Hand-over after the visit to the police air-support unit

They need a police quadcopter drone with a loudspeaker, to search, address crowds and warn people off dangerous ground. One officer carries it in a patrol car and flies it from a pad.

- Volume: 3,000 a year. A premium product; reliability comes before price.
- Take-off mass with the full police kit: 9 kg at most.
- With the rotors turning it must stay inside a 1.4 m square pad.
- 33 minutes in the hover with the full kit. Their charging cases charge batteries to 52.8 V.
- Two payloads at a time, exchangeable, each up to 1.35 kg. The first two are a camera with zoom and thermal image, and the loudspeaker.
- The camera must turn all round, and tilt from 20° above the horizon to straight down.
- Speech must be understood at 100 m. The sound is aimed anywhere from level to straight down.
- A flashing red and blue warning light must face the people it approaches.
- It packs down, and changes payloads and batteries, by hand without tools. It must not start with a battery unsecured.
- It flies in rain, in wind of 12 m/s and in air up to 40 °C.
- It must know its heading beside steel buildings, and sense obstacles on all four sides, above and below.
- A bad landing puts three times its weight on one side. It must fly again afterwards.

The maker is an ordinary drone builder: assembly hall, electronics line, machining, printing and sheet-metal work in house, with regional suppliers for mouldings, castings, forgings, extrusions, composites, rubber, springs, textiles, motors and optics.

The designer's answer:

**Lift and endurance on a 1.4 m pad**

At the 9 kg limit each rotor carries 22 N in the hover. I want nearly twice that for gusts and climbs, so I ask 42 N of each: 4 × 42 / (9 × 9.81) = 1.9. In a full climb a 1.35 kg payload then pulls 1.35 × 9.81 × 1.9 = 25 N on its mount.

Endurance sets the propeller. I expect 8.8 kg with the kit. Four 533 mm propellers sweep 0.89 m², and the ideal hover power is about 540 W. With 70% for the blades, 85% for motor and controller, and 65 W for electronics, that makes about 980 W. Propellers of 450 mm would need about 1,150 W. Two 274 Wh packs, used to 87%, give 480 Wh: 29 minutes with the large propellers and 25 with the small ones. So I take 533 mm, which comes nearer to the 33 minutes. With the front rotors at x ±364 and the rear ones at ±321, the swept area is 1,261 wide and 1,109 long.

The rotors hang under the arms. Above them the blades would sweep the place where I want the antennas: radio blades 87 mm above the front arm axes, and satellite antennas on the rear arms. Those two stand 660 mm apart, so a 10 mm position error turns the heading by only 0.9°, and steel nearby matters less than it would to a compass alone.

Each motor is a direct-drive outrunner of 120 rpm/V. I estimate 1.2 N m at 4,200 rpm for 42 N, against 0.7 N m continuous and 1.2 peak, so full thrust is for seconds and leaves no reserve: if a thrust bench shows less than 42 N, the motor must grow. A gearbox would add wear. The lower of two 688 bearings takes the thrust against a shoulder in the motor base.

**A body between two batteries**

One 548 Wh pack would be simpler, but a single fault in it would drop the aircraft. Two packs, each fused and switched, feed one bus, and either alone carries a hover, 19 A through a 60 A plug. They slide in from the rear on both sides of a narrow spine, and a turn bar locks both. A magnet in the bar closes a reed switch; until then the motors don't start.

Under them is a cast tub, 120 × 245 mm, with four stubs for the arms. An open tub twists easily, so eight M3 screws close its rear two thirds with the nylon battery deck into a box. I estimate its twisting mode near 16 Hz, which is low for the flight controller and has to be measured; if it proves too low, tub and deck must be stiffened.

At 3,000 a year I have the tub investment-cast in A356. Milling it, stubs included, would turn most of a wide block into chips, and a pressure die of this size is hard to repay. The hinge, leg and port fittings come in twos and fours per aircraft, so they are die-cast in A380, like the heat sink and the thin gimbal shells, with draft throughout, and bores and threads cut afterwards where they are needed. Covers are moulded in ASA for sun and rain; most loaded plastic parts are PA6 with 30% glass.

**Arms that fold by hand and still act as one piece**

The arm tubes are carbon, 24 mm with a 1 mm wall. Full thrust bends the front one with 42 × 0.227 = 9.5 N m where it leaves its socket: 9,500 × 12 / 4,790 = 24 MPa.

At the hinge the moment is 42 × 0.285 = 12 N m. An over-centre lever would be quicker, but it clamps on one side and its wear becomes play. I butt two cast faces together and draw them shut with a ribbed sleeve on an M34 × 1.5 thread: six turns and a slide, 32 mm back in all, and the arm swings on its pin. Keeping the faces from tipping apart at 42 N takes at least 12 / 0.0155 = 770 N of preload, which a hand may not reach. The sleeve alone would carry the moment at about 8 MPa, but with 0.12 mm of radial play. That joint needs a shake test.

The rear hinges lean 25°, so the rear arms fold up over the front ones.

**Landing on one side**

Three times 9 kg is 265 N on one skid, taken here right under the strut. The struts lean 24°, which spreads the skids to 382 mm. The 26 mm carbon strut sees 265 × 0.087 = 23 N m at its upper end, about 50 MPa. At the body the lever is 131 mm, and two M4 screws low in each leg flange take about 770 N apiece. The legs come off at sleeves like those of the arms.

**Two payloads under the nose**

In line, one payload would block the other's view ahead. Side by side, 164 mm apart, both look forward, and the 0.28 kg difference between camera and loudspeaker shifts the balance only 0.28 × 82 / 8.8 = 3 mm. The batteries sit behind the middle and counter their weight.

Both hang from a 4 mm aluminium carrier, laser-cut and bent, on three silicone balls each, with a slack wire tether in case the balls tear. A bayonet with unequal ears goes in one way, twists 60° and is held by a sprung catch.

The camera has three direct-drive axes. Its head should weigh about 0.47 kg; balanced within 1.5 mm it needs 0.007 N m in tilt, and a little more in roll, where the yoke turns too, against 0.1 rated. For pan, about 0.003 kg m² brought to 90°/s in 0.1 s takes 0.05 N m. Pan covers ±320°, tilt +30° to -120°. The head's tail is bevelled to pass under the pan motor, with only about 2 mm to spare.

The loudspeaker is a folded horn, so the sound path is longer than the 100 mm from pivot to mouth. If driver and horn give 105 dB at 1 W and 1 m, 25 W gives 119 dB there and 79 dB at 100 m. At 12 m/s the wind on the 142 × 92 mouth makes at most about 1.35 N × 0.1 m = 0.13 N m. An allowance of 400 g hanging 30 mm off the axis adds 0.12. Together that just reaches the geared servo's rating of 0.25 N m, with a peak of 0.7 in reserve for gusts. It tilts the horn from level to straight down.

The warning light is an extruded bar between the legs, facing forward. Under the belly the payloads would hide it. Down there its end caps are only 5.5 mm off the ground, so it needs a flat pad.

**Power, wires and air**

At full thrust each controller limits at 14 A; with 3 A for the converters the bus carries 59 A, or 29.5 A a pack. Each arm has two AWG18 wires a pole, 7 A each on contacts good for 7.5, behind a 20 A fuse. Power, signal and coaxial lead run inside the tube, with slack for the fold. The gimbal's wires pass through hollow shafts and a slip ring.

The computer makes 15 W in a closed nose. Two fans draw air through floor openings and a filter on to a finned heat sink, and it leaves through the spine. Stereo cameras look out on all six sides.

**Building and servicing it**

Boards and belly sensors go into the tub first. Then come the arm roots, hinges, bonded tubes and pods, each motor offered up from below with its controller already on it, and screwed from above. Legs, carrier, ports and light bar follow, then the deck, computer, heat sink, sensors, roof and nose. Camera and loudspeaker are built apart and twisted on. A motor comes out with four screws once its pod is open and its wires and glued capacitor are freed, a propeller with two.

**Check against the brief**

- Mass: missed with the parachute named below and its larger packs. The drawn parts come to 8.55 kg, and wires and the components on the boards add about 0.25: 8.8 kg, which leaves 0.2 kg for both. The packs need 0.4 kg and I allow 0.5 for the parachute, so 8.8 + 0.4 + 0.5 - 9 = 0.7 kg has to come out of the aircraft before release. Whether castings, light bar or cells with more energy per kilogram can give that has to be worked out, and the result weighed. With 1.35 kg on both mounts and the light bar it would be 8.8 - 1.4 + 2.7 = 10.1 kg even without parachute and larger packs, so two full-weight payloads together miss the limit. Once the 0.7 kg is out, 9 kg leaves just the 1.4 kg that camera and loudspeaker weigh. So a heavier pair waits until the buyer allows it up to 9 - 1.4 + 2.7 = 10.3 kg and motors, legs and parachute are made for that: the hover alone would take 1.2 × 25.3 / 42 = 0.72 N m from motors rated at 0.7.
- Pad: met, 1,261 × 1,109 mm.
- 33 minutes: missed. The present packs give 29 minutes at 8.8 kg. At 9 kg the hover takes about 1,010 W, or 19 A from full packs, and the time falls to some 28 minutes. So before release the two packs must grow to 1,010 × 0.55 / 0.87 = 640 Wh; the model that follows has neither them nor the parachute. Fitted now, they would bring the aircraft to 8.8 + 0.4 = 9.2 kg, so they wait for the weight to come out elsewhere; then their fit in the bay and the time itself are to be checked.
- 52.8 V: met, 12 cells at 4.4 V. Whether their charging cases take this pack's plug is still to be asked.
- 1.35 kg a mount: to be tested at 60 N or more before release. The bad landing pulls 1.35 × 9.81 × 3 = 40 N, and over people I want half as much again. If the parachute's opening pulls harder in the drop tests, that pull replaces the 40 N.
- Camera angles: met, but the horn, legs and light bar hide part of the view, and the rotors cross it when the camera looks up to the side.
- Speech at 100 m: to be tested. Horn angles: the hinge turns the full 90°, but holding them in wind isn't shown, as the servo's continuous rating leaves no margin. The horn must be weighed, then balanced better or given a stronger servo if it needs more.
- Warning light toward those ahead: the bar faces them, but its red and blue LEDs and their flasher aren't in the model yet and must be added to the light board; it can't be seen from behind.
- Folding and changes without tools: all of it moves by hand, but the shake test must be done with hand-tightened arm sleeves; if they work loose, they need a larger grip. The folded size has yet to be compared with the patrol car. Before the legs come off, the light bar's lead is unplugged and its wing screw on the right leg undone. The bar stays with the left leg, where its lead is tied.
- No start with a battery unsecured: met through the latch switch: the flight software keeps the motors off while it is open, and the bar can't shut over a pack that stands out by a millimetre.
- Rain: to be tested; the body's joints have gaskets, and the boards are varnished on the electronics line.
- Wind: to be tested.
- 40 °C: to be tested. I estimate 99 °C at the power board's hottest copper in air of 45 °C.
- Heading and obstacle sensing: fitted all round, to be tested with the parachute in place, as it sits near the compass and the upward cameras.
- Landing: with the load under the strut, strut and flange screws hold on paper: 50 MPa where such carbon tube bears some 300, and 770 N where an M4 screw of class 8.8 bears 5,000. On one end of the skid it adds up to 265 × 0.157 = 42 N m; that case, skid tee, sleeve and tub wall are to be tested.
- Cost: not costed.

As a quadcopter it can't stay up on three rotors. I accept that for four simple arms, but not a fall on a crowd: before release it needs a parachute on the roof, anchored to the cast tub because the plastic roof may not hold the opening jerk, with its own battery and trigger, which also stops the rotors. Drop tests must show the height it needs to open; below that, the aircraft flies beside people, not over them, which the police have still to agree to.

design.py (build123d, millimetres) builds the pieces and their assembly, and ends with product, the parts list, where each made piece names the folder of its shop programs. Its other words: bodies: what moves as one, the first standing still; joins: how the copies of a body hold; joints: a tree, each at 0 in the pose drawn; stops: copies that meet at the end of a range; followers: pushed along until they touch; springs: their two ends; order: each copy with the way it comes from, and how far; show: about six seconds of the product at work; yearly: how many are made in a year; spec: the ratings, loads, sizes and flows of such a product; drives: what moves each axis; tools: tool points with their payload; balances: it walks, flies, swims or balances; harnesses: wires and cables with their ends, holds and runs, cut to length. Part 1 of 4:

FILE: design.py
"""Folding police quadcopter with loudspeaker, gimbal camera and warning light bar."""
from collections import namedtuple
from math import asin, atan2, cos, degrees, hypot, radians, sin, tan

from build123d import *


CUT, KEEP = Mode.SUBTRACT, Mode.INTERSECT
UP, DOWN, FORE, AFT, PORT_SIDE, STARBOARD = (0, 0, 1), (0, 0, -1), (0, -1, 0), (0, 1, 0), (1, 0, 0), (-1, 0, 0)
ALONG_X, SIDES = Rot(0, 90, 0), (-1, 1)
Bore = namedtuple("Bore", "places d start depth kind", defaults=["clear"])  # start: below the screw's head
Tab = namedtuple("Tab", "root heading angle legs shape")  # a bent tongue of a sheet; legs: (offset, width)


# ---------------------------------------------------------------- sketches and places
def spot(point, way=UP):
    """A place whose z points along way."""
    return Plane(point, z_dir=way).location


def polar(r, angle, about=(0, 0)):
    return about[0] + r * cos(radians(angle)), about[1] + r * sin(radians(angle))


def oblong(x0, x1, y0, y1):
    return [(x0, y0), (x1, y0), (x1, y1), (x0, y1)]


def centred(w, h, x=0, y=0):
    return oblong(x - w / 2, x + w / 2, y - h / 2, y + h / 2)


def about_y(half):
    return [*half, *[(-x, y) for x, y in half[::-1]]]


def about_x(half):
    return [*[(x, -y) for x, y in half], *half[::-1]]


def hexagon(corners):
    return [polar(corners / 2, 60 * k) for k in range(6)]


def outline(points, r=0, z=0, at=Plane.XY, inset=0):
    """A polygon with corners of radius r, drawn in by inset, at height z over a plane."""
    at = Plane(at) if isinstance(at, Location) else at
    p = [Vector(*q) for q in points]
    if sum(a.cross(b).Z for a, b in zip(p, p[1:] + p[:1])) < 0:
        p.reverse()
    corners = []
    for a, b, c in zip(p[-1:] + p[:-1], p, p[1:] + p[:1]):
        u, v = (b - a).normalized(), (c - b).normalized()
        half = atan2(u.cross(v).Z, u.dot(v)) / 2
        inward = Vector(-(u + v).Y, (u + v).X).normalized()
        b = b + inward * (inset / cos(half)) + Vector(0, 0, z)
        radius = r and (max(r - inset, 0.5) if half > 0 else -max(r + inset, 0.5))
        run, bulge = radius * tan(half), radius * (1 / cos(half) - 1)
        corners.append([at.from_local_coords(q) for q in (b - u * run, b + inward * bulge, b + v * run)])
    edges = []
    for this, following in zip(corners, corners[1:] + corners[:1]):
        if r:
            edges.append(Edge.make_three_point_arc(*this))
        edges.append(Edge.make_line(this[2], following[0]))
    return Face(Wire(edges))


def stack(points, r, levels, at=Plane.XY):
    """The sections of a drafted or chamfered body: one outline at each (height, inset)."""
    return [outline(points, r, z, at, inset) for z, inset in levels]


def lofted(sections):
    return Solid.make_loft([section.outer_wire() for section in sections], ruled=True)


def turned(profile, at=Location()):
    """A profile of (radius, height) and the axis to revolve it about."""
    return at * outline(profile, at=Plane.XZ), Axis.Z.located(at)


def discs(places, d, z=0):
    return [place * Face(Wire.make_circle(d / 2, Plane.XY.offset(z))) for place in places]


def cones(places, d0, z0, d1, z1):
    """Drafted bosses or cored holes, from diameter d0 at height z0 up to d1 at z1."""
    return [place * Solid.make_cone(d0 / 2, d1 / 2, z1 - z0, Plane.XY.offset(z0)) for place in places]


PITCH = {2: 0.4, 2.5: 0.45, 3: 0.5, 4: 0.7, 8: 0.5, 12: 0.75, 34: 1.5}
BOND = 0.1  # glue line in cast and moulded seats
GASKET_T, GASKET_GAP = 1, 0.7  # closed-cell foam, free and squeezed


def drillings(bores):
    """What drills and taps take away; a blind thread ends in two pitches of core hole and the drill's point."""
    tools = []
    for b in bores:
        end = b.start + b.depth
        profile = [(0, 1 - b.start), (b.d / 2, 1 - b.start), (b.d / 2, -end), (0, -end)]
        if b.kind == "blind tap":
            core, floor = (b.d - PITCH[b.d]) / 2, end + 2 * PITCH[b.d]
            profile[-1:] = [(core, -end), (core, -floor), (0, -floor - 0.6 * core)]
        tools += [place * Solid.revolve(turned(profile)[0], 360, Axis.Z) for place in b.places]
    return tools


# ---------------------------------------------------------------- sizes: arms
ARM_Z, TUBE_D, TUBE_WALL = 266, 24, 1
FRONT_ROTOR, FRONT_SWEEP, FRONT_REACH, FRONT_FOLD = (364, -266), 26, 285, 106
REAR_ROTOR, REAR_SWEEP, REAR_REACH, REAR_FOLD = (321, 310), 41, 275, 128
REAR_LEAN = 25  # the rear hinges lean, so that these arms fold up over the front ones
# Arms 1 to 4: front right (-x), front left, rear left, rear right. An arm's frame: x outward, origin on the rotor axis.
ARMS = [Pos(-FRONT_ROTOR[0], FRONT_ROTOR[1], ARM_Z) * Rot(0, 0, 180 + FRONT_SWEEP), Pos(*FRONT_ROTOR, ARM_Z) * Rot(0, 0, -FRONT_SWEEP),
        Pos(*REAR_ROTOR, ARM_Z) * Rot(0, 0, REAR_SWEEP), Pos(-REAR_ROTOR[0], REAR_ROTOR[1], ARM_Z) * Rot(0, 0, 180 - REAR_SWEEP)]
REACHES = [FRONT_REACH] * 2 + [REAR_REACH] * 2
FOLDS = [FRONT_FOLD] * 2 + [REAR_FOLD] * 2
HANDS = [1, -1, 1, -1]  # 1 turns anticlockwise, seen from above
PROPELLER_ANGLES = [-33, 50, -72, 58]
# A hinge's frame: origin between the butting faces, y toward the side that the arm folds to.
HINGES = [arm * Pos(-reach, 0, 0) * Rot(roll, 0, 0) for arm, reach, roll in zip(ARMS, REACHES, (180, 0, 180 - REAR_LEAN, REAR_LEAN))]
PIN_D, PIN_LENGTH, PIN_Y, KNUCKLE_R, KNUCKLE_HALF, BUSH_D = 5, 18, 10.5, 5.3, 4, 7
STUB_END, STUB_D, ROOT_END, STUB_BORE = -44, 34, -64, 29
WAY_D, WAY_Y = 13, -2.5  # cable way through the hinge
SEAT_R, SEAT_TAPER = 16, 0.6
SLEEVE_FROM, SLEEVE_LIP, SLEEVE_TO, SLEEVE_R, SLEEVE_RIBS = -15, 20.5, 23, 18.8, 10
SLEEVE_TRAVEL, SLEEVE_PLAY = 32, 0.12
LOCK_D, LOCK_FROM, LOCK_TO, LOCK_RELIEF, LOCK_SHOULDER = 34, -11.5, -2.5, 2.4, -15.6  # the sleeves' thread, M34 x 1.5
MOUTH_R, LOCK_STOCK = 17.22, 0.4  # the sleeve's mouth squeezes a 32 x 1.5 O-ring that lies in the thread's relief
PARK_AT, PARK_R, PARK_WIDTH = SLEEVE_LIP + SLEEVE_TRAVEL - 0.7, 13.5, 1.4  # groove for a 27 x 1 O-ring, behind which the open sleeve parks
BUNG_AT, BUNG_LENGTH = -17, 6
LOOM_D = 5  # an arm's wires in their braid, gripped by a clip and the bung
SOCKET_FROM, SOCKET_TO, SOCKET_D, TUBE_TO = 12, 58, 28, -6
# A dowel in the arm end and a peg in the pod enter holes of the tube, and so set the rotor axis upright
DOWEL_AT, DOWEL_D, DOWEL_LENGTH, DOWEL_TOP, PEG_AT, PEG_D = 17, 2.5, 6, 15.6, -28, 4


def seat(x):
    """Radius of the drafted seat that guides the sleeve."""
    return SEAT_R - x * tan(radians(SEAT_TAPER))


# ---------------------------------------------------------------- sizes: pods, motors, propellers
POD_WALL, FOOT_TOP, FOOT_RIM, MOTOR_R, BARREL_FROM, BARREL_R = 1.8, -27, -34, 32.5, -37, 14
POD_ROWS = [(-28, [(-24, 16.2), (14, 17), (29, 8)]), (0, [(-23.4, 15.6), (14, 15.6), (28.4, 7.4)])]
TOWER_ROWS = [(0, [(-6, 15.6), (14, 15.6), (28.4, 7.4)]), (14, [(-1, 11.5), (14, 13), (28.1, 7)])]
BLADE_ROWS = [(23, [(4, 9), (16, 11), (27, 6.5)]), (87, [(6, 7), (15, 8), (23, 5)])]
NECK_ROWS = [(26, [(0, 10), (14, 12), (27, 6.5)])]
POD_SEAM = [(12, 0), (24, -20), (24, FOOT_TOP), (40, FOOT_TOP), (40, 0)]
CLAMP_XS, CLAMP_Y = (-28, -11), 16.6
COVER_SCREWS = [spot((x, s * CLAMP_Y, 4)) for x in CLAMP_XS for s in SIDES]
MOTOR_SCREWS = [spot((x, s * 24.5, FOOT_TOP)) for x in (-9, 9) for s in SIDES]
LAMP = Plane((28.5, 0, -5), x_dir=AFT, z_dir=(28, 0, 0.6))
LAMP_SIZE, LAMP_SUNK = (9.6, 32), 0.5
RTK_X, RTK_FLOOR, RTK_RIM, RTK_TOP = 13, 26, 31, 67
RTK_PLAN = [(RTK_X + x, y) for x, y in about_y([(14, -22), (22, -14), (22, 14), (14, 22)])]
RTK_SCREWS = [spot((RTK_X + s * 7.5, 0, RTK_FLOOR + 1.6)) for s in SIDES]
# Inside the motor
BASE_TOP, BASE_UNDER, HUB_TUBE_R, BEARING_ZS, SHAFT_TOP = -32.6, -36.6, 10.5, (-41, -50), -36.3
BELL_TOP, BELL_FLOOR, BELL_UNDER, BELL_HUB, BELL_BORE = -37.2, -51.5, -54, -60, 31.3
BELL_VENTS, BELL_VENT_D = [spot((*polar(22, 60 * k), BELL_UNDER), DOWN) for k in range(6)], 8
PHASE_WAY, PHASE_WAY_D = spot((24.5, 0, BASE_TOP)), 8
ESC_Z, ESC_T, ESC_PLAN = -31.8, 1, about_x([(-27, 11), (-22, 18.5), (20, 18.5)])
ESC_SCREWS = [spot((x, y, ESC_Z + ESC_T)) for x, y in ((-18.5, -9), (16.5, 9))]
CAPACITOR, CAPACITOR_LEGS = spot((-16.9, 6.5, -21), FORE), (8, 11)
PROP_R, PIVOT_X, POST_D, EYE_R, BLADE_Z, EYE_T, HUB_PLATE, CLAMP_Z, CLAMP_T = 266.5, 18, 6, 8.5, -65.75, 4.5, -62.5, -69.7, 2
HUB_BOSS_Y, HUB_BOSS_D, TIP_RISE = 9.5, 7, 1
HUB_PLAN = about_x([(-27, 7), (0, 16), (27, 7)])
HUB_SCREWS = [spot((0, s * HUB_BOSS_Y, CLAMP_Z - CLAMP_T), DOWN) for s in SIDES]
PIVOT_SCREWS = [spot((s * PIVOT_X, 0, CLAMP_Z - CLAMP_T), DOWN) for s in (1, -1)]
BLADE_FOLD = round(degrees(atan2(HUB_BOSS_Y, -PIVOT_X) - asin((EYE_R + HUB_BOSS_D / 2 + 0.3) / hypot(PIVOT_X, HUB_BOSS_Y))), 1)
# Blade sections: radius, chord, angle, thickness, sweep back. The pitch is 254, and less near the root.
AEROFOILS = [(37, 15.5, 0, 4.0, 0), (48, 27, 10, 4.1, 2), (62, 44, 17, 4.1, 5), (84, 52, 19, 4.0, 6), (115, 48, 17.5, 3.5, 5), (150, 41, 15, 3.0, 4),
             (185, 34, 12.5, 2.5, 3), (218, 27, 10.5, 2.1, 2.5), (244, 20.5, 9.5, 1.8, 2.5), (259, 15, 9, 1.5, 3.5), (PROP_R, 8, 8.5, 1.3, 5.5)]
ROTORS = [Pos(arm.position) * Rot(0, 0, angle) for arm, angle in zip(ARMS, PROPELLER_ANGLES)]
PIVOTS = [Rot(0, 0, angle) * Pos(PIVOT_X, 0, BLADE_Z) for angle in (0, 180)]

# ---------------------------------------------------------------- sizes: body
BELLY, FLOOR, CHINE, RIM, DECK, TRAY, EAVES, ROOF = 243, 245, 253, 284, 286, 380, 382, 406
NOSE_Y, BULKHEAD_Y, TAIL_Y, BODY_X, SHELL = -120, -42, 125, 60, 2
BODY_PLAN = about_y([(34, NOSE_Y), (BODY_X, -100), (BODY_X, 108), (46, TAIL_Y)])
NOSE_PLAN = about_y([(34, NOSE_Y), (BODY_X - 1.2, -101), (BODY_X + 0.4, BULKHEAD_Y + 20)])
DECK_PLAN = about_y([(BODY_X, BULKHEAD_Y - 20), (BODY_X, 108), (46, TAIL_Y)])
AHEAD, BEHIND = oblong(-80, 80, -140, BULKHEAD_Y), oblong(-80, 80, BULKHEAD_Y, 140)
SPINE_PLAN = oblong(-20.6, 20.6, BULKHEAD_Y - 8, 123)
WALL_DRAFT, RIM_WIDTH = 0.8, 2.4  # the draft is over the height from chine to rim
WALL_LEAN = degrees(atan2(WALL_DRAFT, RIM - CHINE))
WALL_Z = (CHINE + RIM) / 2
NOSE_ROOF = Plane((0, 0, 407.5), x_dir=PORT_SIDE, z_dir=(0, -0.05, 1))
EYE_X, EYE_Z, PILOT_X, RANGER_X = 49, 379, -10, 19
ROOF_PANES, PANE_SIZE = [NOSE_ROOF.location * Pos(s * 17, -92, -1) for s in SIDES], (26, 22)
EYES = [spot((s * EYE_X, -116, EYE_Z), FORE) for s in SIDES]
INLET_XS, INLET_Y, TAIL_VENTS = (-16, 0, 16), -103, range(351, 372, 5)
NOSE_SCREWS = [spot((s * 38, -105, 318), FORE) for s in SIDES]
CHEEK_SCREWS = [spot((s * 58.9, -64.5, 376), (s, 0, 0)) for s in SIDES]
# Inside the body
BOARD_Z, BOARD_T, STACK_GAP = 251, 1.6, 8
GEL_HEIGHT, GEL_STUD, GEL_SOCKET = 8, 4, 3.5
FLIGHT_Z = BOARD_Z + GEL_HEIGHT
RECEIVER_Z = FLIGHT_Z + BOARD_T + STACK_GAP
POWER_PLAN, FLIGHT_Y, FLIGHT_PLAN = oblong(-44, 44, -70, 38), 76, centred(50, 42)
POWER_SCREWS = [spot((s * x, y, BOARD_Z + BOARD_T)) for x, y in ((20, -50), (39, 12)) for s in SIDES]
FLIGHT_HOLES = [(s * 21, y) for y in (-17, 17) for s in SIDES]
STACK_SCREWS = [spot((x, FLIGHT_Y + y, RECEIVER_Z + BOARD_T)) for x, y in FLIGHT_HOLES]
DECK_SCREWS = [spot((s * x, y, DECK)) for x, y in ((55, -35), (55, 5), (55, 52), (49.5, 113.5)) for s in SIDES]
ARM_SOCKET_XS, LINK_X, RECEIVER_SOCKET_Y, CLIP_REACH = (-31, 31, 36, -36), -8, 5, 7.5
CLIPS = [Pos(x, y, 256.8) * Rot(0, 0, 0 if x < 0 else 180) for x, y in zip(ARM_SOCKET_XS, (-91, -91, 60, 60))]
CLIP_SCREWS = [clip * Pos(CLIP_REACH, 0, 1) for clip in CLIPS]
GROMMETS, LIGHT_SOCKET = [spot((s * 12, -85, BELLY)) for s in SIDES], spot((12, 68, BELLY), DOWN)
BAR, BAR_GRIP, LONG_BASE, SHORT_BASE, BAR_Z = 12, 11.2, 100, 56, 391
PANE_BOND = 0.5  # foam tape between the top cover and its panes
SIDE_BARS = [Plane((s * (50.2 - PANE_BOND), 44, BAR_Z), x_dir=(0, s, 0), z_dir=(s, 0, 0)).location for s in SIDES]
TAIL_BAR = Plane((0, 115.2 - PANE_BOND, BAR_Z), x_dir=STARBOARD, z_dir=AFT).location
BELLY_BAR = Plane((0, 106, 251), x_dir=PORT_SIDE, z_dir=DOWN).location
BAR_SCREWS = [bar * spot((s * 13, BAR_GRIP - BAR / 2, -BAR / 2), AFT) for bar in (*SIDE_BARS, TAIL_BAR) for s in SIDES]
BELLY_BAR_SCREWS = [BELLY_BAR * spot((s * 18, 0, -BAR), DOWN) for s in SIDES]
GLASS_T, BEACON_SEAL, RANGE_WINDOW = 0.7, 1.15, centred(16.6, 8.6)
BAR_PANES = [*[bar * Pos(0, 0, 7.6 - GLASS_T) * Rot(-1.35, 0, 0) for bar in (*SIDE_BARS, TAIL_BAR)], BELLY_BAR * Pos(0, 0, BOARD_Z - BELLY)]
BEACONS = [spot((0, 52, ROOF - SHELL - BEACON_SEAL)), Pos(0, 80, FLOOR) * Rot(180, 0, 0)]
COMPASS = Pos(0, 75, EAVES)
COLLAR_Y, PILOT_D, PILOT_COLLAR = NOSE_Y + 3.1, 29.7, 33  # the nose's gasket lies on a collar of each window's barrel
RANGER = centred(12.6, 27.6, RANGER_X, EYE_Z)
TRAY_SCREWS = [spot((s * 10, y, EAVES)) for y in (-20, 92) for s in SIDES]
ROOF_SCREWS = [spot((s * 30, y, ROOF - 3)) for y in (-28, 90) for s in SIDES]
SINK_BACK, SINK_FRONT, SINK_PADS, FIN_TIPS, FIN_XS = 61, 64, 68, 78, range(-18, 19, 6)  # ahead of the origin
SINK_PLAN = about_y([(33, 296), (33, 310), (43, 313), (43, 323), (33, 326), (33, 366), (42, 371), (57.5, 371), (57.5, 381)])
COMPUTER_Y, COMPUTER_FOOT, COMPUTER_HEAD = -50, 293, 367
# A soft pad, squeezed in a recess of the heat sink, takes the heat from the computer's lid
COMPUTER_LID, LID_PLAN = Plane.XZ.location * Pos(0, 332, SINK_BACK), centred(44, 50)
PAD_SIZE, PAD_T, PAD_GAP = 40, 1, 0.8
SINK_SCREWS = [spot((s * 27, -SINK_FRONT, z), FORE) for z in (302, 362) for s in SIDES]
FANS = [Plane.XZ.location * Pos(0, z, FIN_TIPS) for z in (314, 346)]
FAN_DEPTH, DUCT_WALL, DUCT_HALF, DUCT_BACK, DUCT_TOP, FILTER_Z, FILTER_T = 10, 1.5, 26, -95, 362.3, WALL_Z + 5, 8
FAN_GRIP = FAN_DEPTH + DUCT_WALL
FAN_SCREWS = [fan * Pos(s * 12, s * 12, FAN_GRIP) for fan in FANS for s in SIDES]
NOSE_POSTS = [spot((s * 38, -SINK_PADS, 318), FORE) for s in SIDES]
MODULE_POSTS = [spot((s * 35, -SINK_PADS, 376), FORE) for s in SIDES]
LATCH = Plane((0, TAIL_Y + 0.2, 333), x_dir=PORT_SIDE, z_dir=AFT).location
DETENT_R, DETENT_D, DETENT_LENGTH, BALL_R, BALL_OUT, NOTCH_ANGLE = 12.5, 5, 6, 2, 1, 40
PLUNGER, LATCH_MAGNET = Pos(DETENT_R, 0), Pos(-DETENT_R, 0)
TAIL_INSIDE = Plane((0, 121, RIM), x_dir=PORT_SIDE, z_dir=(0, RIM + SHELL - TRAY, -1.2)).location  # the spine's rear wall: y up
BUTTON = spot((0, 123.5, 296), AFT)

# ---------------------------------------------------------------- pins of the boards' sockets and pads
FLIGHT_LINK = ["+5V", "GND", "THROTTLE1", "THROTTLE2", "THROTTLE3", "THROTTLE4", "VSENSE", "LIGHTS", "CANH", "CANL"]
RECEIVER_LINK = ["+5V", "TX", "RX", "SCL", "SDA", "GND"]
ESC_PADS, PHASES = ["VBAT", "VBAT", "THROTTLE", "GND", "GND"], ["U", "V", "W"]
PACK_LINK, VIDEO_LINK = ["CANH", "CANL", "KEY"], ["ETH1+", "ETH1-", "ETH2+", "ETH2-"]

# ---------------------------------------------------------------- sizes: batteries
PACK_VOLTS = 52.8
ARM_AMPS, PHASE_AMPS, CONVERTER_AMPS = 14, 12.3, 3  # at full thrust, where each speed controller limits its current
BUS_AMPS = len(ARMS) * ARM_AMPS + CONVERTER_AMPS
PACK_X, PACK_Y, PACK_Z, PACK_LENGTH, PACK_HEIGHT, PACK_DEPTH, LID_HEIGHT = 21, 43, 333, 164, 88.6, 54, 93.6
PACK_RIBS, PACK_RIB_PITCH, PACK_RIB_Y, PLUG_X = 11, 6.2, -34, 24
PACKS = [Pos(-PACK_X, PACK_Y, PACK_Z) * Rot(0, 180, 0), Pos(PACK_X, PACK_Y, PACK_Z)]
PACK_PLAY, RAIL_HEIGHT, FUNNEL_FROM, FUNNEL_TO, FUNNEL_FLARE = 0.2, 2.3, 108, 123, 6
# A plug floats on its gasket by more than the pack's play; its two pins steer it before the blades touch
PLUG_BODY, PLUG_FLOAT, PLUG_GASKET_T, PLUG_GAP, PLUG_WASHER_T = centred(12, 26), 0.6, 3, 2, 0.8
PLUG_BLADES, PLUG_PINS, PLUG_POSTS = [3.5 * k for k in range(-2, 3)], [Pos(0, s * 10.3) for s in SIDES], [Pos(0, s * 20) for s in SIDES]
PACK_PLUGS = [Plane.XZ.location * Pos(s * (PACK_X + PLUG_X), PACK_Z, PLUG_GAP - BULKHEAD_Y) for s in SIDES]
PLUG_WASHERS = [plug * post * Pos(0, 0, 2) for plug in PACK_PLUGS for post in PLUG_POSTS]
PLUG_SCREWS = [washer * Pos(0, 0, PLUG_WASHER_T) for washer in PLUG_WASHERS]

# ---------------------------------------------------------------- sizes: legs and light bar
LEG_Y, LEG_LEAN, SKID_X, SKID_Z, SKID_FROM, SKID_TO, STRUT_D, SKID_D, LEG_LENGTH = -15, 24, 191, 13.5, -151, 142, 26, 22, 235
LEGS = [Pos(0, LEG_Y, 0) * Rot(0, 0, 180), Pos(0, LEG_Y, 0)]
# The strut's frame: x down along the strut, z along the skid.
ANKLE = Plane((SKID_X, 0, SKID_Z), x_dir=(sin(radians(LEG_LEAN)), 0, -cos(radians(LEG_LEAN))), z_dir=AFT).location
HIP = ANKLE * Pos(-LEG_LENGTH, 0, 0)
FLANK = Plane((BODY_X - WALL_DRAFT / 2, 0, WALL_Z), x_dir=(RIM - CHINE, 0, -WALL_DRAFT), z_dir=FORE)
FLANGE_T, SOCKET_SPAN = 5.1, 20
SOCKET_SCREWS = [FLANK.location * spot((FLANGE_T, -9, s * SOCKET_SPAN), PORT_SIDE) for s in SIDES]  # low, where a landing pulls
TEE_HALF, TEE_TOP, STRUT_END = 22, -40, -14
LIGHT_AFT = 10  # behind the struts' plane, clear of the camera when it looks aft and rolls
LIGHT = Plane((0, LEG_Y + LIGHT_AFT, 23), x_dir=AFT, z_dir=PORT_SIDE)  # the bar's section: x aft, y up
LIGHT_HALF, LIGHT_DEPTH, LIGHT_HEIGHT, LIGHT_CAP = 144, 30, 34, 4  # the depth lets the camera roll past
LIGHT_PORTS, LIGHT_WAY, LIGHT_SLOT = [(7, -9), (7, 9)], (-6.5, 0), -1
LIGHT_BOARD_PLAN = centred(2 * LIGHT_HALF - 0.4, 30)
LENS_PLAY = 0.75  # room for the warm lens to grow, behind the cheek of each cap
BRACKET_T, BRACKET_R, BRACKET_W, BRACKET_TONGUE, HOSE_CLAMP_AT = 2, 3, 14, 14, -78

# ---------------------------------------------------------------- sizes: payload carrier
PORT_X, PORT_Y, CARRIER_Z, CARRIER_T, CARRIER_R, CARRIER_BAR, HOOP_X = 82, -110, 221, 4, 5, 5.5, 19.5
PLATE_Z, PLATE_T, PLATE_R = 201, 2, 3
PORTS = [Pos(s * PORT_X, PORT_Y, 0) for s in SIDES]
DAMPER_LEAN, DAMPER_HALF, DAMPER_NECK = 30, 8, 8
DAMPERS = [(-90, 64, 195), (30, 77, 203), (150, 70, 203)]  # left port: direction, radius and height of each ball
POST_SCREWS = [spot((s * 44, -58, CARRIER_Z), DOWN) for s in SIDES]
BROW = Plane((0, NOSE_Y + WALL_DRAFT / 2, WALL_Z), x_dir=PORT_SIDE, z_dir=(0, CHINE - RIM, -WALL_DRAFT)).location
HOOP_SCREWS = [BROW * Pos(s * 15, 0, CARRIER_T) for s in SIDES]
RING_Z, RING_LIP, NECK_R, EAR_R, EAR_TOP, NECK_TOP, BAYONET_TURN = 189, 192, 16, 19, 195, 197, 60  # bayonet
BAYONET_PLAY = 0.2
PORT_BOLTS = [polar(23, a) for a in (-30, 90, 210)]
PORT_SCREWS = [spot((x, y, PLATE_Z + PLATE_T + 2)) for x, y in PORT_BOLTS]
EAR_HALVES = {1: 5, -1: 7.5}  # the rear ear is narrower than the front one, so a payload enters one way only
CONTACT_RADII, CONTACT_FLAT = range(0, 11, 2), oblong(-6, 6, -13, -10)  # each spring pin runs on a ring track of its own
# The rocker catch behind each port: its nose drops in behind the rear ear, and its tail is the release button
CATCH_PIVOT, CATCH_POST, CATCH_FACE, CATCH_TAIL, CATCH_SWING = (-15, 19.5), 3.2, 15.5, -27, 21
CATCH_SPRING, CATCH_SPRING_D, CATCH_SPRING_WIRE, CATCH_SPRING_LENGTH = spot((-22, 12, 199.15), AFT), 3.4, 0.4, 9.2
TETHER_AT, TETHER_HALF, TETHER_SLACK, ROPE_D = 38, 7, 3, 1  # along the damper plate's inner arm
TETHERS = [Rot(0, 0, 90 + 60 * s) * Pos(TETHER_AT, 0) for s in SIDES]

# ---------------------------------------------------------------- sizes: gimbal camera
HEAD = Pos(0, -27, 82)  # where roll and tilt axes cross, from the pan axis: the head's centre of mass
YOKE_RISE, ROLL_RANGE, TILT_RANGE = 12, [-90, 60], [-120, 30]
YOKE = HEAD * Rot(YOKE_RISE, 0, 0)
GIMBAL_WALL, CASE_R, CASE_LENGTH, HUB_CORNERS, HUB_NECK, HUB_END = 1.5, 17.5, 12, 16, 4.8, 7.6
# A motor's frame: origin on the case's front face, z toward the output.
PAN_MOTOR = Pos(0, 0, 179.4) * Rot(0, 0, 90)
ROLL_MOTOR = Plane((0, 96, 0), x_dir=PORT_SIDE, z_dir=FORE).location
TILT_MOTOR = Plane((-47, 0, 0), x_dir=AFT, z_dir=PORT_SIDE).location
IDLER = Plane((56, 0, 0), x_dir=AFT, z_dir=PORT_SIDE).location
PAN_ARM_SIDE = [(10, 165), (30, 164), (57, 147), (64, 114), (80, 118), (72, 155), (38, 178), (10, 179)]
PAN_ARM_BOSSES = [(35, 167, -122), (64, 141, 192)]  # place, and direction of the wall that a boss is joined to
PAN_ARM_SCREWS = [spot((9, y, z), PORT_SIDE) for y, z, _ in PAN_ARM_BOSSES]
YOKE_HALF, YOKE_BACK, PAN_ARM_HALF = 12, 93.4, 13
YOKE_PLAN = [(-65, 6), (-48, 6), (-48, 65), (-36, 79), (46, 79), (58, 67), (58, 4), (70, 4), (70, 73), (52, YOKE_BACK), (-44, YOKE_BACK), (-65, 73)]
YOKE_BOSSES = [(-53, 27, 0), (-29, 84, -90), (35, 84, -90), (61.5, 73.5, 45)]
YOKE_SCREWS = [spot((x, y, -8), DOWN) for x, y, _ in YOKE_BOSSES]
HEAD_FACE = [(-35, -31), (44, -31), (56, -16), (56, 30), (44, 44), (-32, 44), (-44, 30), (-44, -21)]
HEAD_FRONT, HEAD_BACK, POST_Y, IMAGER_Y = 41, 63, -33, 47
FRONT_BEVEL, BACK_BEVEL = HEAD_FRONT - 10, HEAD_BACK - 13
BACK_INSET = 13  # the bevelled tail swings clear of the pan motor's cup and the strut
# Hard stops: a peg on each shell of the head meets the yoke's arm, and a pin in the yoke meets the pan arm or its fin
STOP_D, TILT_STOP_R, ROLL_STOP_R, ROLL_STOP_ANGLE, ROLL_STOP_LENGTH = 4, 22, 23, -11.5, 16
STOP_SPREAD = degrees(asin((YOKE_HALF + STOP_D / 2) / TILT_STOP_R))
TILT_STOPS = [spot((56, *polar(TILT_STOP_R, YOKE_RISE + end + s * STOP_SPREAD)), PORT_SIDE) for s, end in zip(SIDES, TILT_RANGE)]
ROLL_STOP = ROLL_MOTOR * Pos(*polar(ROLL_STOP_R, ROLL_STOP_ANGLE))
FIN_X = polar(ROLL_STOP_R, ROLL_STOP_ANGLE + ROLL_RANGE[0])[0] - STOP_D / 2 - 0.15
# Windows in the head: x, z, bore, length of the hood
ZOOM, THERMAL, WIDE, LIGHT_METER = (-11, -8, 45, 10), (32, -9, 28, 4), (1, 25, 13, 1.5), (-22, 25.5, 8, 1)
RANGEFINDER = centred(28, 19, 30, 21)
HEAD_POSTS = [spot((x, POST_Y, z), AFT) for x, z in ((-31, 17), (13, -22), (46, 6))]
PLUG_FLANGE_SCREWS = [PAN_MOTOR * Pos(s * 5.8, 0, HUB_END + 2) for s in SIDES]
SHOULDER = Plane((-37.7, -14, 36.7), x_dir=(12, 0, 14), z_dir=(-14, -0.6, 12)).location
SHOULDER_SCREWS = [SHOULDER * Pos(s * 3.2, 0) for s in SIDES]  # close the holes through which the modules are aligned

# ---------------------------------------------------------------- sizes: loudspeaker
HORN_PIVOT_Z, HORN_DOWN, HORN_WALL, HORN_R, THROAT = 135, 52, 1.8, 31, 28
HORN = Pos(0, 0, HORN_PIVOT_Z) * Rot(90 + HORN_DOWN, 0, 0)  # z toward the mouth
# Flare: distance from the pivot, width, height, corner radius
FLARE = [(0, 62, 62, 30.8), (14, 63.4, 62.8, 31), (28, 66.5, 64, 31), (46, 76, 67.5, 31), (64, 92, 73.5, 31), (82, 114, 81.5, 31), (100, 142, 92, 31)]
FLARE_INSIDE = [(30, 62.5, 60.2, 29), (46, 71.8, 63.6, 29), (64, 87.6, 69.6, 29), (82, 109.4, 77.6, 29), (100.5, 138.2, 88.4, 29)]
HORN_SCREWS = [spot((0, s * 23.5, -2), DOWN) for s in SIDES]
DRIVER_SCREWS = [spot((s * 23.5, 0, THROAT - 7), DOWN) for s in SIDES]
SERVO_SCREWS = [spot((10, s * 14, -3)) for s in SIDES]
AMPLIFIER_SCREWS = [spot((s * 14, 0, -24.4)) for s in SIDES]
FORK_X, FORK_GAP, FORK_HALF = 44, 33, 12
FORK_FACE = about_y([(22, 177), (FORK_GAP, 162), (FORK_GAP, 120), (FORK_X, 120), (FORK_X, 166), (28, 188)])
FORK_BOSSES = [(-38.5, 124.5, -90), (38.5, 124.5, -90), (32, 173, 36)]
FORK_SCREWS = [spot((x, 9, z), AFT) for x, z, _ in FORK_BOSSES]
HORN_AXLE = Plane((0, 0, HORN_PIVOT_Z), x_dir=UP, z_dir=PORT_SIDE).location


# ---------------------------------------------------------------- body
FRAME_BORES = [
    Bore(POWER_SCREWS, 3, BOARD_T, 5.2, "blind tap"),
    Bore(STACK_SCREWS, 2.5, RECEIVER_Z + BOARD_T - BOARD_Z, 5, "blind tap"),
    Bore(CLIP_SCREWS, 3, 2, 7, "blind tap"),
    Bore(BELLY_BAR_SCREWS, 2.5, BAR, 5, "blind tap"),
    Bore(DECK_SCREWS, 3, DECK - RIM, 7, "blind tap"),
    Bore([LIGHT_SOCKET], 8, 0, 5, "tap"),
    Bore(POST_SCREWS, 3, BELLY - CARRIER_Z, 8, "tap"),
    Bore(HOOP_SCREWS, 3, CARRIER_T, 8, "tap"),
    Bore([leg * screw for leg in LEGS for screw in SOCKET_SCREWS], 4, FLANGE_T, 8, "blind tap"),
]
RIB_TOP, CORNER_PAD = BOARD_Z - 1.5, 1.2
ROOT_SCREW = spot((STUB_END - 9, STUB_D / 2 + 0.25, 0), AFT)
STUB_MOUTHS = [hinge * Pos(STUB_END, 0, 0) * ALONG_X for hinge in HINGES]
STUB_BORES = [Bore(STUB_MOUTHS[:2], STUB_BORE, 0, 40), Bore(STUB_MOUTHS[2:], STUB_BORE, 0, 46)]
GLUE_HOLES = [arm * Pos(STUB_END - FRONT_REACH - 6, s * 5, STUB_D / 2) for arm in ARMS[:2] for s in SIDES]
FRAME_BORES += [*STUB_BORES, Bore([hinge * ROOT_SCREW for hinge in HINGES], 3.1, 0, 4), Bore(GLUE_HOLES, 3, 0, 5)]


def sensor_windows(bar, base, z0, z1):
    """Drafted openings for the two lenses and the range sensor of a vision bar."""
    lenses = cones([bar * Pos(s * base / 2, 0) for s in SIDES], 10.4, z0, 11.4, z1)
    return [*lenses, lofted(stack(RANGE_WINDOW, 3, [(z0, 0), (z1, -0.5)], bar))]


def frame_room(wider=0):
    return stack(BODY_PLAN, 12, [(FLOOR, 11 - wider), (CHINE + 1, 3 - wider), (RIM, RIM_WIDTH - wider)])


def make_centre_frame(drilled=True):
    """The belly tub with the four arm stubs."""
    with BuildPart() as frame:
        loft(stack(BODY_PLAN, 12, [(BELLY, 10), (CHINE, WALL_DRAFT), (RIM, 0)]), ruled=True)
        for hinge in HINGES[:2]:
            loft(stack(centred(STUB_D, STUB_D), 11, [(STUB_END - 43, -0.84), (STUB_END, 0)], hinge * ALONG_X), ruled=True)
        add(cones([hinge * ALONG_X for hinge in HINGES[2:]], STUB_D + 1.9, STUB_END - 46, STUB_D, STUB_END))
        loft(frame_room(), ruled=True, mode=CUT)
        # Bosses for boards, clips, sensors, the carrier's posts and the light bar's socket
        for bore in FRAME_BORES[:4]:
            top = bore.places[0].position.Z - bore.start
            add(cones([Pos(p.position.X, p.position.Y) for p in bore.places], 5.8 + (top - FLOOR) * 0.08, FLOOR - 0.5, 5.8, top))
        add(cones([Pos(p.position.X, p.position.Y) for p in POST_SCREWS], 7, FLOOR - 0.5, 6.2, FLOOR + 4.5))
        add(cones([LIGHT_SOCKET], 11.8, -4, 12, -1.5))
        # Pads behind the carrier's hoop, and posts for the deck, which closes the tub into a box; pads, gussets and floor ribs carry a landing from one leg to the other
        with BuildPart():
            add(cones(DECK_SCREWS, 7.6, FLOOR - DECK, 6.2, RIM - DECK))
            for s in SIDES:
                loft(stack(centred(7, 10, s * 15, NOSE_Y + 2.7), 1.6, [(FLOOR, -0.2), (WALL_Z + 5, 0.6)]), ruled=True)
                loft(stack(centred(10, 2 * SOCKET_SPAN, s * (BODY_X + 0.4), LEG_Y), 0, [(FLOOR, 0), (RIM, 0.6)]), ruled=True)
                cradle = about_y([(46, RIB_TOP), (46.6, RIB_TOP + 14), (53, RIM), (BODY_X, RIM), (BODY_X, FLOOR)])
                extrude(outline(cradle, z=-LEG_Y + s * SOCKET_SPAN, at=Plane.XZ), 4, both=True)
            loft(frame_room(1), ruled=True, mode=KEEP)
        # Thicker corners behind the rear stubs
        with BuildPart():
            for s in SIDES:
                loft(stack(centred(40, 50, s * 54, 113), 0, [(FLOOR, 0), (RIM, 0.6)]), ruled=True)
            loft(frame_room(1), ruled=True, mode=KEEP)
            loft(frame_room(-CORNER_PAD), ruled=True, mode=CUT)
        for x in INLET_XS:  # the cooling air comes in from below, and water drains
            loft(stack(centred(13.5, 11, x, INLET_Y), 2, [(BELLY - 1, -0.1), (FLOOR + 1, 0.1)]), ruled=True, mode=CUT)
        add(cones(GROMMETS, 9, -1, 9.3, 3), mode=CUT)
        add(cones(BEACONS[1:], 11.4, -1, 11.9, 3), mode=CUT)
        add(sensor_windows(BELLY_BAR, SHORT_BASE, 5, 9), mode=CUT)
        if drilled:
            add(drillings(FRAME_BORES), mode=CUT)
    return frame.part


def bulkhead_sections():
    return stack(oblong(-BODY_X, BODY_X, BULKHEAD_Y - 8, BULKHEAD_Y + 2.9), 0, [(DECK, 0), (TRAY, 1)])


def spine_room():
    return stack(oblong(-18.6, 18.6, BULKHEAD_Y + 1.6, 121), 3, [(RIM, 0), (TRAY - SHELL, 1.2)])


def pack_rails(z, way):
    """The tracks for the lids' edges, on the deck (way 1) and under the roof (-1): each has a funnel, and a sill that stops a pack beside it."""
    inner, outer = PACK_X - PACK_PLAY, PACK_X + 2 + PACK_PLAY
    back, sill = outer + 1.6, FUNNEL_FROM - 2.6
    plans = [[(inner - 1.2, -33), (inner, -33), (inner, FUNNEL_FROM), (inner - 0.4, FUNNEL_TO - 6), (inner - 1.2, FUNNEL_TO - 6)],
             [(outer, -33), (back, -33), (back, sill), (BODY_X - 3, sill), (BODY_X - 3, sill + 1.6), (back, sill + 1.6), (back, FUNNEL_FROM),
              (back + FUNNEL_FLARE, FUNNEL_TO), (outer + FUNNEL_FLARE, FUNNEL_TO), (outer, FUNNEL_FROM)]]
    return [lofted(stack([(s * x, y) for x, y in plan], 0, [(z, 0), (z + way * RAIL_HEIGHT, 0.04)])) for plan in plans for s in SIDES]


def make_battery_bay():
    """Deck, hollow spine and bulkhead in one moulding; the spine is the cooling air's way out."""
    notch = BALL_R - BALL_OUT - BALL_R / cos(radians(NOTCH_ANGLE))
    with BuildPart() as bay:
        extrude(outline(DECK_PLAN, 12, DECK), RIM + GASKET_GAP - DECK)
        extrude(outline(DECK_PLAN, 12, RIM, inset=RIM_WIDTH + 0.2), GASKET_GAP)
        loft(stack(SPINE_PLAN, 5, [(DECK, 0), (TRAY, 1.2)]), ruled=True)
        loft(bulkhead_sections(), ruled=True)
        extrude(outline(AHEAD, z=RIM), 100, mode=CUT)
        loft(spine_room(), ruled=True, mode=CUT)
        add(pack_rails(DECK, 1))
        extrude(discs(DECK_SCREWS, 3.6), RIM - DECK, mode=CUT)  # M3, ISO 273 coarse
        add(cones(TRAY_SCREWS, 5.6, -11, 5.9, -3.5))
        extrude(discs(TRAY_SCREWS, 2.4), -11, mode=CUT)
        # Bulkhead: air way, windows and posts for the battery plugs, bosses for the computer
        loft(stack(centred(24, 44, 0, 332), 4, [(-BULKHEAD_Y - 4, 0.2), (-BULKHEAD_Y, 0)], Plane.XZ), ruled=True, mode=CUT)
        for plug in PACK_PLUGS:
            loft(stack(PLUG_BODY, 1, [(-PLUG_GAP - 4, -PLUG_FLOAT), (-PLUG_GAP, -PLUG_FLOAT - 0.2)], plug), ruled=True, mode=CUT)
        add(cones(PLUG_WASHERS, 5.2, -4.5, 5, 0))
        extrude(discs(PLUG_WASHERS, 1.8), -7, mode=CUT)
        add(cones(SINK_SCREWS, 6.2, -22.5, 5.9, -14))
        extrude(discs(SINK_SCREWS, 2.4), -22.6, mode=CUT)
        # Tail: the detent's track, notched for shut and open; latch pivot with its stop peg; button seat; air outlets under rain visors
        revolve(*turned([(DETENT_R - 1.6, -3.2), (DETENT_R + 1.6, -3.2), (DETENT_R + 1.5, -0.2), (DETENT_R - 1.5, -0.2)], LATCH))
        for angle in (0, 90):
            vee = [(0, notch), *[(s * notch / tan(radians(NOTCH_ANGLE)), 0) for s in SIDES]]
            extrude(outline(vee, 0, DETENT_R, LATCH * Rot(0, 0, angle) * Plane.YZ.location), 2.4, both=True, mode=CUT)
        add(cones([LATCH], 16.2, -3.2, 16, 0))
        add(cones([LATCH], 7, 0, 6.9, 2.7))
        add(cones([LATCH * Pos(*polar(6.2, 90))], 2.4, 0, 2.3, 1.7))
        extrude(discs([LATCH], 2.4, 3), -9, mode=CUT)
        add(cones([BUTTON], 16.2, -1.2, 16, 0))
        extrude(discs([BUTTON], 12.2), -4, mode=CUT)
        for z in TAIL_VENTS:
            loft(stack(centred(27, 1.3, 0, z + 2.3), 0, [(0.3 - TAIL_Y, 0.1), (-121.3, 0)], Plane.XZ), ruled=True)
            loft(stack(centred(24, 3, 0, z), 1.2, [(-124, -0.1), (-119, 0.1)], Plane.XZ), ruled=True, mode=CUT)
    return bay.part


def nose_sections(wall):
    return [outline(NOSE_PLAN, 8, RIM + GASKET_GAP - wall, inset=wall), outline(NOSE_PLAN, 8, -5 - wall / 2, NOSE_ROOF, wall + 0.05),
            outline(NOSE_PLAN, 8, -wall, NOSE_ROOF, 6 + wall / 2)]


def well_sections(screw, wall):
    x, y, z = screw.position
    return stack([(x - 5.6, z), (x, z - 10), (x + 5.6, z), (x, z + 10)], 2, [(-y - wall, 1.1 - wall), (1 - NOSE_Y, -wall)], Plane.XZ)


def make_nose_shell():
    with BuildPart() as nose:
        loft(nose_sections(0), ruled=True)
        add(cones(EYES, 19, -21, 18.2, 0))
        loft(nose_sections(SHELL), ruled=True, mode=CUT)
        extrude(outline(BEHIND, z=RIM, inset=-GASKET_GAP), 130, mode=CUT)
        add(cones(EYES, 15.6, -20, 15, 0), mode=CUT)
        add(cones([spot((PILOT_X, NOSE_Y, EYE_Z), FORE)], 30, -4, 30.4, 1), mode=CUT)
        loft(stack(centred(13, 28, RANGER_X, EYE_Z), 6.3, [(-NOSE_Y - 4, 0), (-NOSE_Y + 1, -0.2)], Plane.XZ), ruled=True, mode=CUT)
        # Diamond wells for the two front screws
        for screw in NOSE_SCREWS:
            with BuildPart():
                loft(well_sections(screw, SHELL), ruled=True)
                loft(nose_sections(SHELL / 2), ruled=True, mode=KEEP)
            loft(well_sections(screw, 0), ruled=True, mode=CUT)
        extrude(discs(NOSE_SCREWS, 3.4), -3, mode=CUT)
        add(cones(CHEEK_SCREWS, 7, 0, 10, 1.5), mode=CUT)
        extrude(discs(CHEEK_SCREWS, 3.4), -3, mode=CUT)
        for pane in ROOF_PANES:
            for levels in ([(0, -0.15), (2, -0.35)], [(-2, 2.2), (0, 2)]):
                loft(stack(centred(*PANE_SIZE), 3, levels, pane), ruled=True, mode=CUT)
    return nose.part


def make_roof_tray():
    """Roof over the batteries; it carries the side and tail sensors and the beacon."""
    with BuildPart() as tray:
        extrude(outline(DECK_PLAN, 12, TRAY), EAVES - TRAY)
        extrude(outline(AHEAD, z=TRAY), 5, mode=CUT)
        add(pack_rails(TRAY, -1))
        extrude(discs(TRAY_SCREWS, 3.2), -2, mode=CUT)
        add(cones(BAR_SCREWS, 5.4, -BAR_GRIP - 3, 5.2, -BAR_GRIP))
        extrude(discs(BAR_SCREWS, 1.8), -17, mode=CUT)
        add(cones(ROOF_SCREWS, 6.6, -21, 5.4, -2))
        add(cones(ROOF_SCREWS, 3.4, -23, 2.8, -10.5), mode=CUT)
        extrude(discs(ROOF_SCREWS, 1.8), -11, mode=CUT)
        for rib in (centred(14, 1.9), centred(1.9, 14)):  # the beacon's stand
            loft(stack(rib, 0, [(EAVES - BEACONS[0].position.Z, 0), (-7, 0.25)], BEACONS[0]), ruled=True)
    return tray.part


def cover_room():
    return stack(DECK_PLAN, 12, [(EAVES + GASKET_GAP, 2), (ROOF - 6.4, 2.4), (ROOF - SHELL, 7.2)])


def make_top_cover():
    with BuildPart() as cover:
        loft(stack(DECK_PLAN, 12, [(EAVES + GASKET_GAP, 0), (ROOF - 5.5, 0.4), (ROOF, 6.4)]), ruled=True)
        loft(cover_room(), ruled=True, mode=CUT)
        extrude(outline(AHEAD, z=TRAY), 40, mode=CUT)
        add(cones(ROOF_SCREWS, 8.6, -2, 8.8, 1.5))
        add(cones(ROOF_SCREWS, 5, 0, 5.3, 4), mode=CUT)
        extrude(discs(ROOF_SCREWS, 2.5), -2, mode=CUT)
        add(cones(BEACONS[:1], 11.4, -1, 11.7, 3.5), mode=CUT)
        for bar, base in zip((*SIDE_BARS, TAIL_BAR), (LONG_BASE, LONG_BASE, SHORT_BASE)):
            add(sensor_windows(bar, base, 5 + PANE_BOND, 10 + PANE_BOND), mode=CUT)
    return cover.part


SINK_BORES = [Bore(SINK_SCREWS, 3.2, 0, 13), Bore(NOSE_POSTS + MODULE_POSTS, 3, 0, 8, "tap"),
              Bore(FAN_SCREWS, 2.5, FAN_GRIP, 7, "blind tap"), Bore(CHEEK_SCREWS, 3, 1.4, 5.4, "blind tap")]


def make_heat_sink(drilled=True):
    """Cools the computer, and carries the fans, the nose sensors and the nose shell"""
    with BuildPart() as sink:
        loft(stack(SINK_PLAN, 1.5, [(SINK_BACK, 0), (SINK_FRONT, 0.15)], Plane.XZ), ruled=True)
        for x in FIN_XS:
            loft(stack(centred(2.4, 66, x, 330), 1.1, [(SINK_FRONT, 0), (FIN_TIPS - 0.5, 0.5)], Plane.XZ), ruled=True)
        for s in SIDES:
            loft(stack(centred(9.6, 7, s * 52.5, 376), 1.5, [(SINK_FRONT, 0), (SINK_PADS, 0.2)], Plane.XZ), ruled=True)
        add(cones(NOSE_POSTS + MODULE_POSTS, 7, -4, 6.5, 0))
        add(cones(FAN_SCREWS, 6, SINK_FRONT - FIN_TIPS - FAN_GRIP, 5, -FAN_GRIP))
        add(cones(SINK_SCREWS, 5.8, -12.4, 6.6, -3))
        loft(stack(LID_PLAN, 2, [(0, -1), (PAD_GAP, -0.7)], COMPUTER_LID), ruled=True, mode=CUT)
        if drilled:
            add(drillings(SINK_BORES), mode=CUT)
    return sink.part


DUCT_MOUTH = [(NOSE_Y + 11.1, FLOOR + 0.3), (NOSE_Y + 3.3, CHINE + 1.1), (NOSE_Y + RIM_WIDTH + 0.3, RIM), (NOSE_Y + RIM_WIDTH + 0.3, DUCT_TOP)]  # follows chin and nose


def duct_form(wall):
    """The duct's outside, or the room in it."""
    face, foot = -FIN_TIPS - FAN_DEPTH - wall, DUCT_MOUTH[0][1]
    with BuildPart(mode=Mode.PRIVATE) as form:
        extrude(outline([*DUCT_MOUTH, (face, DUCT_TOP), (face, 297), (DUCT_BACK - wall, 284), (DUCT_BACK - wall, foot)], at=Plane.YZ), DUCT_HALF + 1, both=True)
        loft(stack(oblong(-DUCT_HALF, DUCT_HALF, BELLY - 5, DUCT_TOP), 3, [(FIN_TIPS, wall + 0.4), (-NOSE_Y, wall)], Plane.XZ), ruled=True, mode=KEEP)
    return form.part


def make_air_duct():
    """A channel against the nose's front wall: the fans can draw only outside air, up through the floor and the filter"""
    with BuildPart() as duct:
        add(duct_form(0))
        add(duct_form(DUCT_WALL), mode=CUT)
        extrude(discs(FANS, 28, FAN_GRIP) + discs(FAN_SCREWS, 2.8), -DUCT_WALL, mode=CUT)
    return duct.part

def make_battery_latch():
    """A balanced turn bar behind both packs. A ball plunger clicks it shut and open; until its magnet closes the reed switch, the motors don't start."""
    plan = about_y([(9, -11), (32, -6), (32, 6), (9, 11)])
    with BuildPart() as latch:
        loft(stack(plan, 4, [(0, 0.3), (10, 0)]), ruled=True)
        loft(stack(plan, 4, [(2, 2.2), (10, 2)]), ruled=True, mode=CUT)
        with BuildSketch():
            Circle(3.6)
            SlotArc(Edge.make_circle(6.2, start_angle=0, end_angle=90), 2.5)
        extrude(amount=2, mode=CUT)
        add(cones([PLUNGER, LATCH_MAGNET], DETENT_D + 3.4, 1.5, DETENT_D + 3.1, DETENT_LENGTH + 1.6))
        extrude(discs([PLUNGER, LATCH_MAGNET], DETENT_D + BOND), DETENT_LENGTH, mode=CUT)
    return latch.part


def pack_room():
    return stack(centred(PACK_LENGTH, PACK_HEIGHT), 4, [(2, 1.6), (42.5, 2.4), (PACK_DEPTH - 1.6, 8.9)], Plane.YZ)


def make_battery_shell():
    plan = centred(PACK_LENGTH, PACK_HEIGHT)
    with BuildPart() as shell:
        loft(stack(plan, 4, [(2, 0), (43, 0.8), (PACK_DEPTH, 8)], Plane.YZ), ruled=True)
        loft(pack_room(), ruled=True, mode=CUT)
        panel = centred(78.6, 71.6, PACK_RIB_Y)  # a raised frame round the ribs
        loft(stack(panel, 3, [(PACK_DEPTH, 0), (PACK_DEPTH + 1.4, 0.3)], Plane.YZ), ruled=True)
        loft(stack(panel, 3, [(PACK_DEPTH, 1.9), (PACK_DEPTH + 1.4, 1.6)], Plane.YZ), ruled=True, mode=CUT)
        for k in range(PACK_RIBS):
            rib = centred(72, 3.4, PACK_RIB_Y, (k - PACK_RIBS // 2) * PACK_RIB_PITCH)
            loft(stack(rib, 1.4, [(PACK_DEPTH, 0), (PACK_DEPTH + 1.4, 0.7)], Plane.YZ), ruled=True)
        loft(stack(centred(13, 27, PLUG_X), 1.2, [(PACK_LENGTH / 2 - 3, 0.1), (PACK_LENGTH / 2 + 1, -0.3)], Plane.XZ), ruled=True, mode=CUT)
    return shell.part


def make_battery_lid():
    """Closes the pack; its upper and lower edges run behind the bay's rails. The weld's energy director is left off, here and on the antenna tray"""
    plan = centred(PACK_LENGTH, PACK_HEIGHT)
    with BuildPart() as lid:
        extrude(outline(centred(PACK_LENGTH, LID_HEIGHT), 4, at=Plane.YZ), 2)
        loft(stack(plan, 4, [(2, 1.7), (4, 1.8)], Plane.YZ), ruled=True)
        loft(stack(plan, 4, [(2, 2.9), (4, 2.8)], Plane.YZ), ruled=True, mode=CUT)
        for s in SIDES:  # keys at the tail, too thick for the tracks: a pack that is offered backward stops in the funnel
            loft(stack(oblong(72, 78, s * (PACK_HEIGHT / 2 + 0.2), s * (LID_HEIGHT / 2 - 0.1)), 0, [(2, 0), (4.5, 0.05)], Plane.YZ), ruled=True)
    return lid.part


# ---------------------------------------------------------------- gaskets and filter, cut from foam sheet
def make_rim_gasket():
    with BuildPart() as gasket:
        extrude(outline(BODY_PLAN, 12) - outline(BODY_PLAN, 12, inset=RIM_WIDTH), GASKET_T)
    return gasket.part


def make_cover_gasket():
    with BuildPart() as gasket:
        extrude(outline(DECK_PLAN, 12) - outline(DECK_PLAN, 12, inset=RIM_WIDTH) - outline(AHEAD), GASKET_T)
    return gasket.part


def make_nose_gasket():
    """An arch behind the nose shell, against bulkhead, roof tray and top cover."""
    foot, crown = RIM + GASKET_GAP, ROOF - 0.6
    arch = about_y([(BODY_X, foot), (BODY_X, crown - 5), (BODY_X - 6, crown)])
    with BuildPart() as gasket:
        extrude(outline(arch) - outline(arch, inset=RIM_WIDTH) - outline(centred(2 * (BODY_X - RIM_WIDTH), 10, 0, foot)), GASKET_T)
    return gasket.part


def make_window_gasket():
    with BuildPart() as gasket:
        with BuildSketch():
            add([outline(RANGER, 6.1, inset=-2), outline(oblong(PILOT_X, RANGER_X, EYE_Z - 2, EYE_Z + 2))])
            add(outline(RANGER, 6.1), mode=CUT)
            with Locations((PILOT_X, EYE_Z)):
                Circle(PILOT_COLLAR / 2)
                Circle(PILOT_D / 2, mode=CUT)
        extrude(amount=GASKET_T)
    return gasket.part


def make_plug_gasket():
    with BuildPart() as gasket:
        extrude(outline(centred(20, 51), 3) - outline(PLUG_BODY, 1), PLUG_GASKET_T)
        extrude(discs(PLUG_POSTS, 5.2), PLUG_GASKET_T, mode=CUT)
    return gasket.part


def make_pane_tape(base):
    """Sticks a pane into the top cover, seals its three windows, and lets plastic and glass grow apart."""
    with BuildPart() as tape:
        extrude(outline(centred(base + 14, 14), 1) - outline(RANGE_WINDOW, 3, inset=-0.25), PANE_BOND)
        extrude(discs([Pos(s * base / 2, 0) for s in SIDES], 10.9), PANE_BOND, mode=CUT)
    return tape.part


def make_long_pane_tape():
    return make_pane_tape(LONG_BASE)


def make_short_pane_tape():
    return make_pane_tape(SHORT_BASE)


def make_air_filter():
    """Open-cell foam, a little larger than the duct."""
    half = DUCT_HALF - DUCT_WALL + 0.3
    with BuildPart() as pad:
        extrude(outline(oblong(-half, half, NOSE_Y + SHELL, DUCT_BACK - DUCT_WALL + 0.3), 1), FILTER_T)
    return pad.part


# ---------------------------------------------------------------- arm hinges
PIN_WAY = [spot((0, PIN_Y, 14))]
ROOT_BORES = [Bore(PIN_WAY, PIN_D - 0.02, 0, 28, "ream"), Bore([ROOT_SCREW], 3, 3, 4, "tap")]
END_BORES = [Bore(PIN_WAY, BUSH_D, 14 - KNUCKLE_HALF, 2 * KNUCKLE_HALF + 0.5, "ream"), Bore([spot((DOWEL_AT, 0, SEAT_R))], DOWEL_D - 0.02, 0, 5, "ream")]
LOCK_CREST = [(SEAT_R, LOCK_TO), (LOCK_D / 2, LOCK_TO - 1), (LOCK_D / 2, LOCK_SHOULDER)]
SLEEVE_MOUTH = [(MOUTH_R + 0.4, SLEEVE_FROM), (MOUTH_R, SLEEVE_FROM + 0.9), (MOUTH_R, LOCK_FROM)]
TUBE_SEAT = [(TUBE_D / 2 + 0.7, SOCKET_TO), (TUBE_D / 2 + BOND, SOCKET_TO - 0.6), (TUBE_D / 2 + BOND, SOCKET_FROM)]


def threaded_end(cut):
    """The end of an arm root or leg socket that the sleeve screws onto: with its thread and relief cut, or as cast."""
    r, back = LOCK_D / 2, LOCK_FROM - LOCK_RELIEF
    crest = [(r, LOCK_SHOULDER), (r, back), (SEAT_R, back), (SEAT_R, LOCK_FROM), (r, LOCK_FROM), *LOCK_CREST[1::-1]]
    blank = [(r + LOCK_STOCK, LOCK_SHOULDER), (r + LOCK_STOCK, LOCK_TO - 1), LOCK_CREST[0]]
    return [(16.5, -20.5), (18, -19.5), (18, LOCK_SHOULDER - 0.05), *(crest if cut else blank), (SEAT_R, -0.5), (SEAT_R - 0.5, 0)]


def mitre(angle, way):
    """The corner behind the pin, taken off so that the arm can fold; the two mitres meet at the end of the fold."""
    return outline([(0, PIN_Y), (way * 9 * tan(radians(angle)), PIN_Y + 9), (0, PIN_Y + 9)], z=-20)


def make_arm_root(drilled=True):
    spigot = STUB_BORE / 2 - BOND
    with BuildPart() as root:
        revolve(*turned([(0, -7), (9.4, -7), (10.4, -8), (11.6, ROOT_END), (spigot - 0.6, ROOT_END), (spigot, ROOT_END + 0.8),
                         (spigot, STUB_END), (16.5, STUB_END + 0.3), (16.5, -37.5), (17.8, -37), (17.8, -34.5), (16.5, -34), *threaded_end(drilled), (0, 0)], ALONG_X))
        extrude(mitre(REAR_FOLD / 2, -1), 40, mode=CUT)
        with BuildPart():
            revolve(*turned([(0, -16), (KNUCKLE_R - 0.4, -16), (KNUCKLE_R, 0), (KNUCKLE_R - 0.4, 16), (0, 16)], Pos(0, PIN_Y)))
            extrude(discs([ALONG_X], 2 * seat(KNUCKLE_R) - 0.1, -8), 16, mode=KEEP)
        extrude(discs([Pos(0, PIN_Y)], 2 * KNUCKLE_R + 0.5), KNUCKLE_HALF + 0.1, both=True, mode=CUT)
        add(cones([Pos(0, WAY_Y) * ALONG_X], WAY_D, -7.5, WAY_D + 1.2, 0), mode=CUT)
        if drilled:
            add(drillings(ROOT_BORES), mode=CUT)
    return root.part
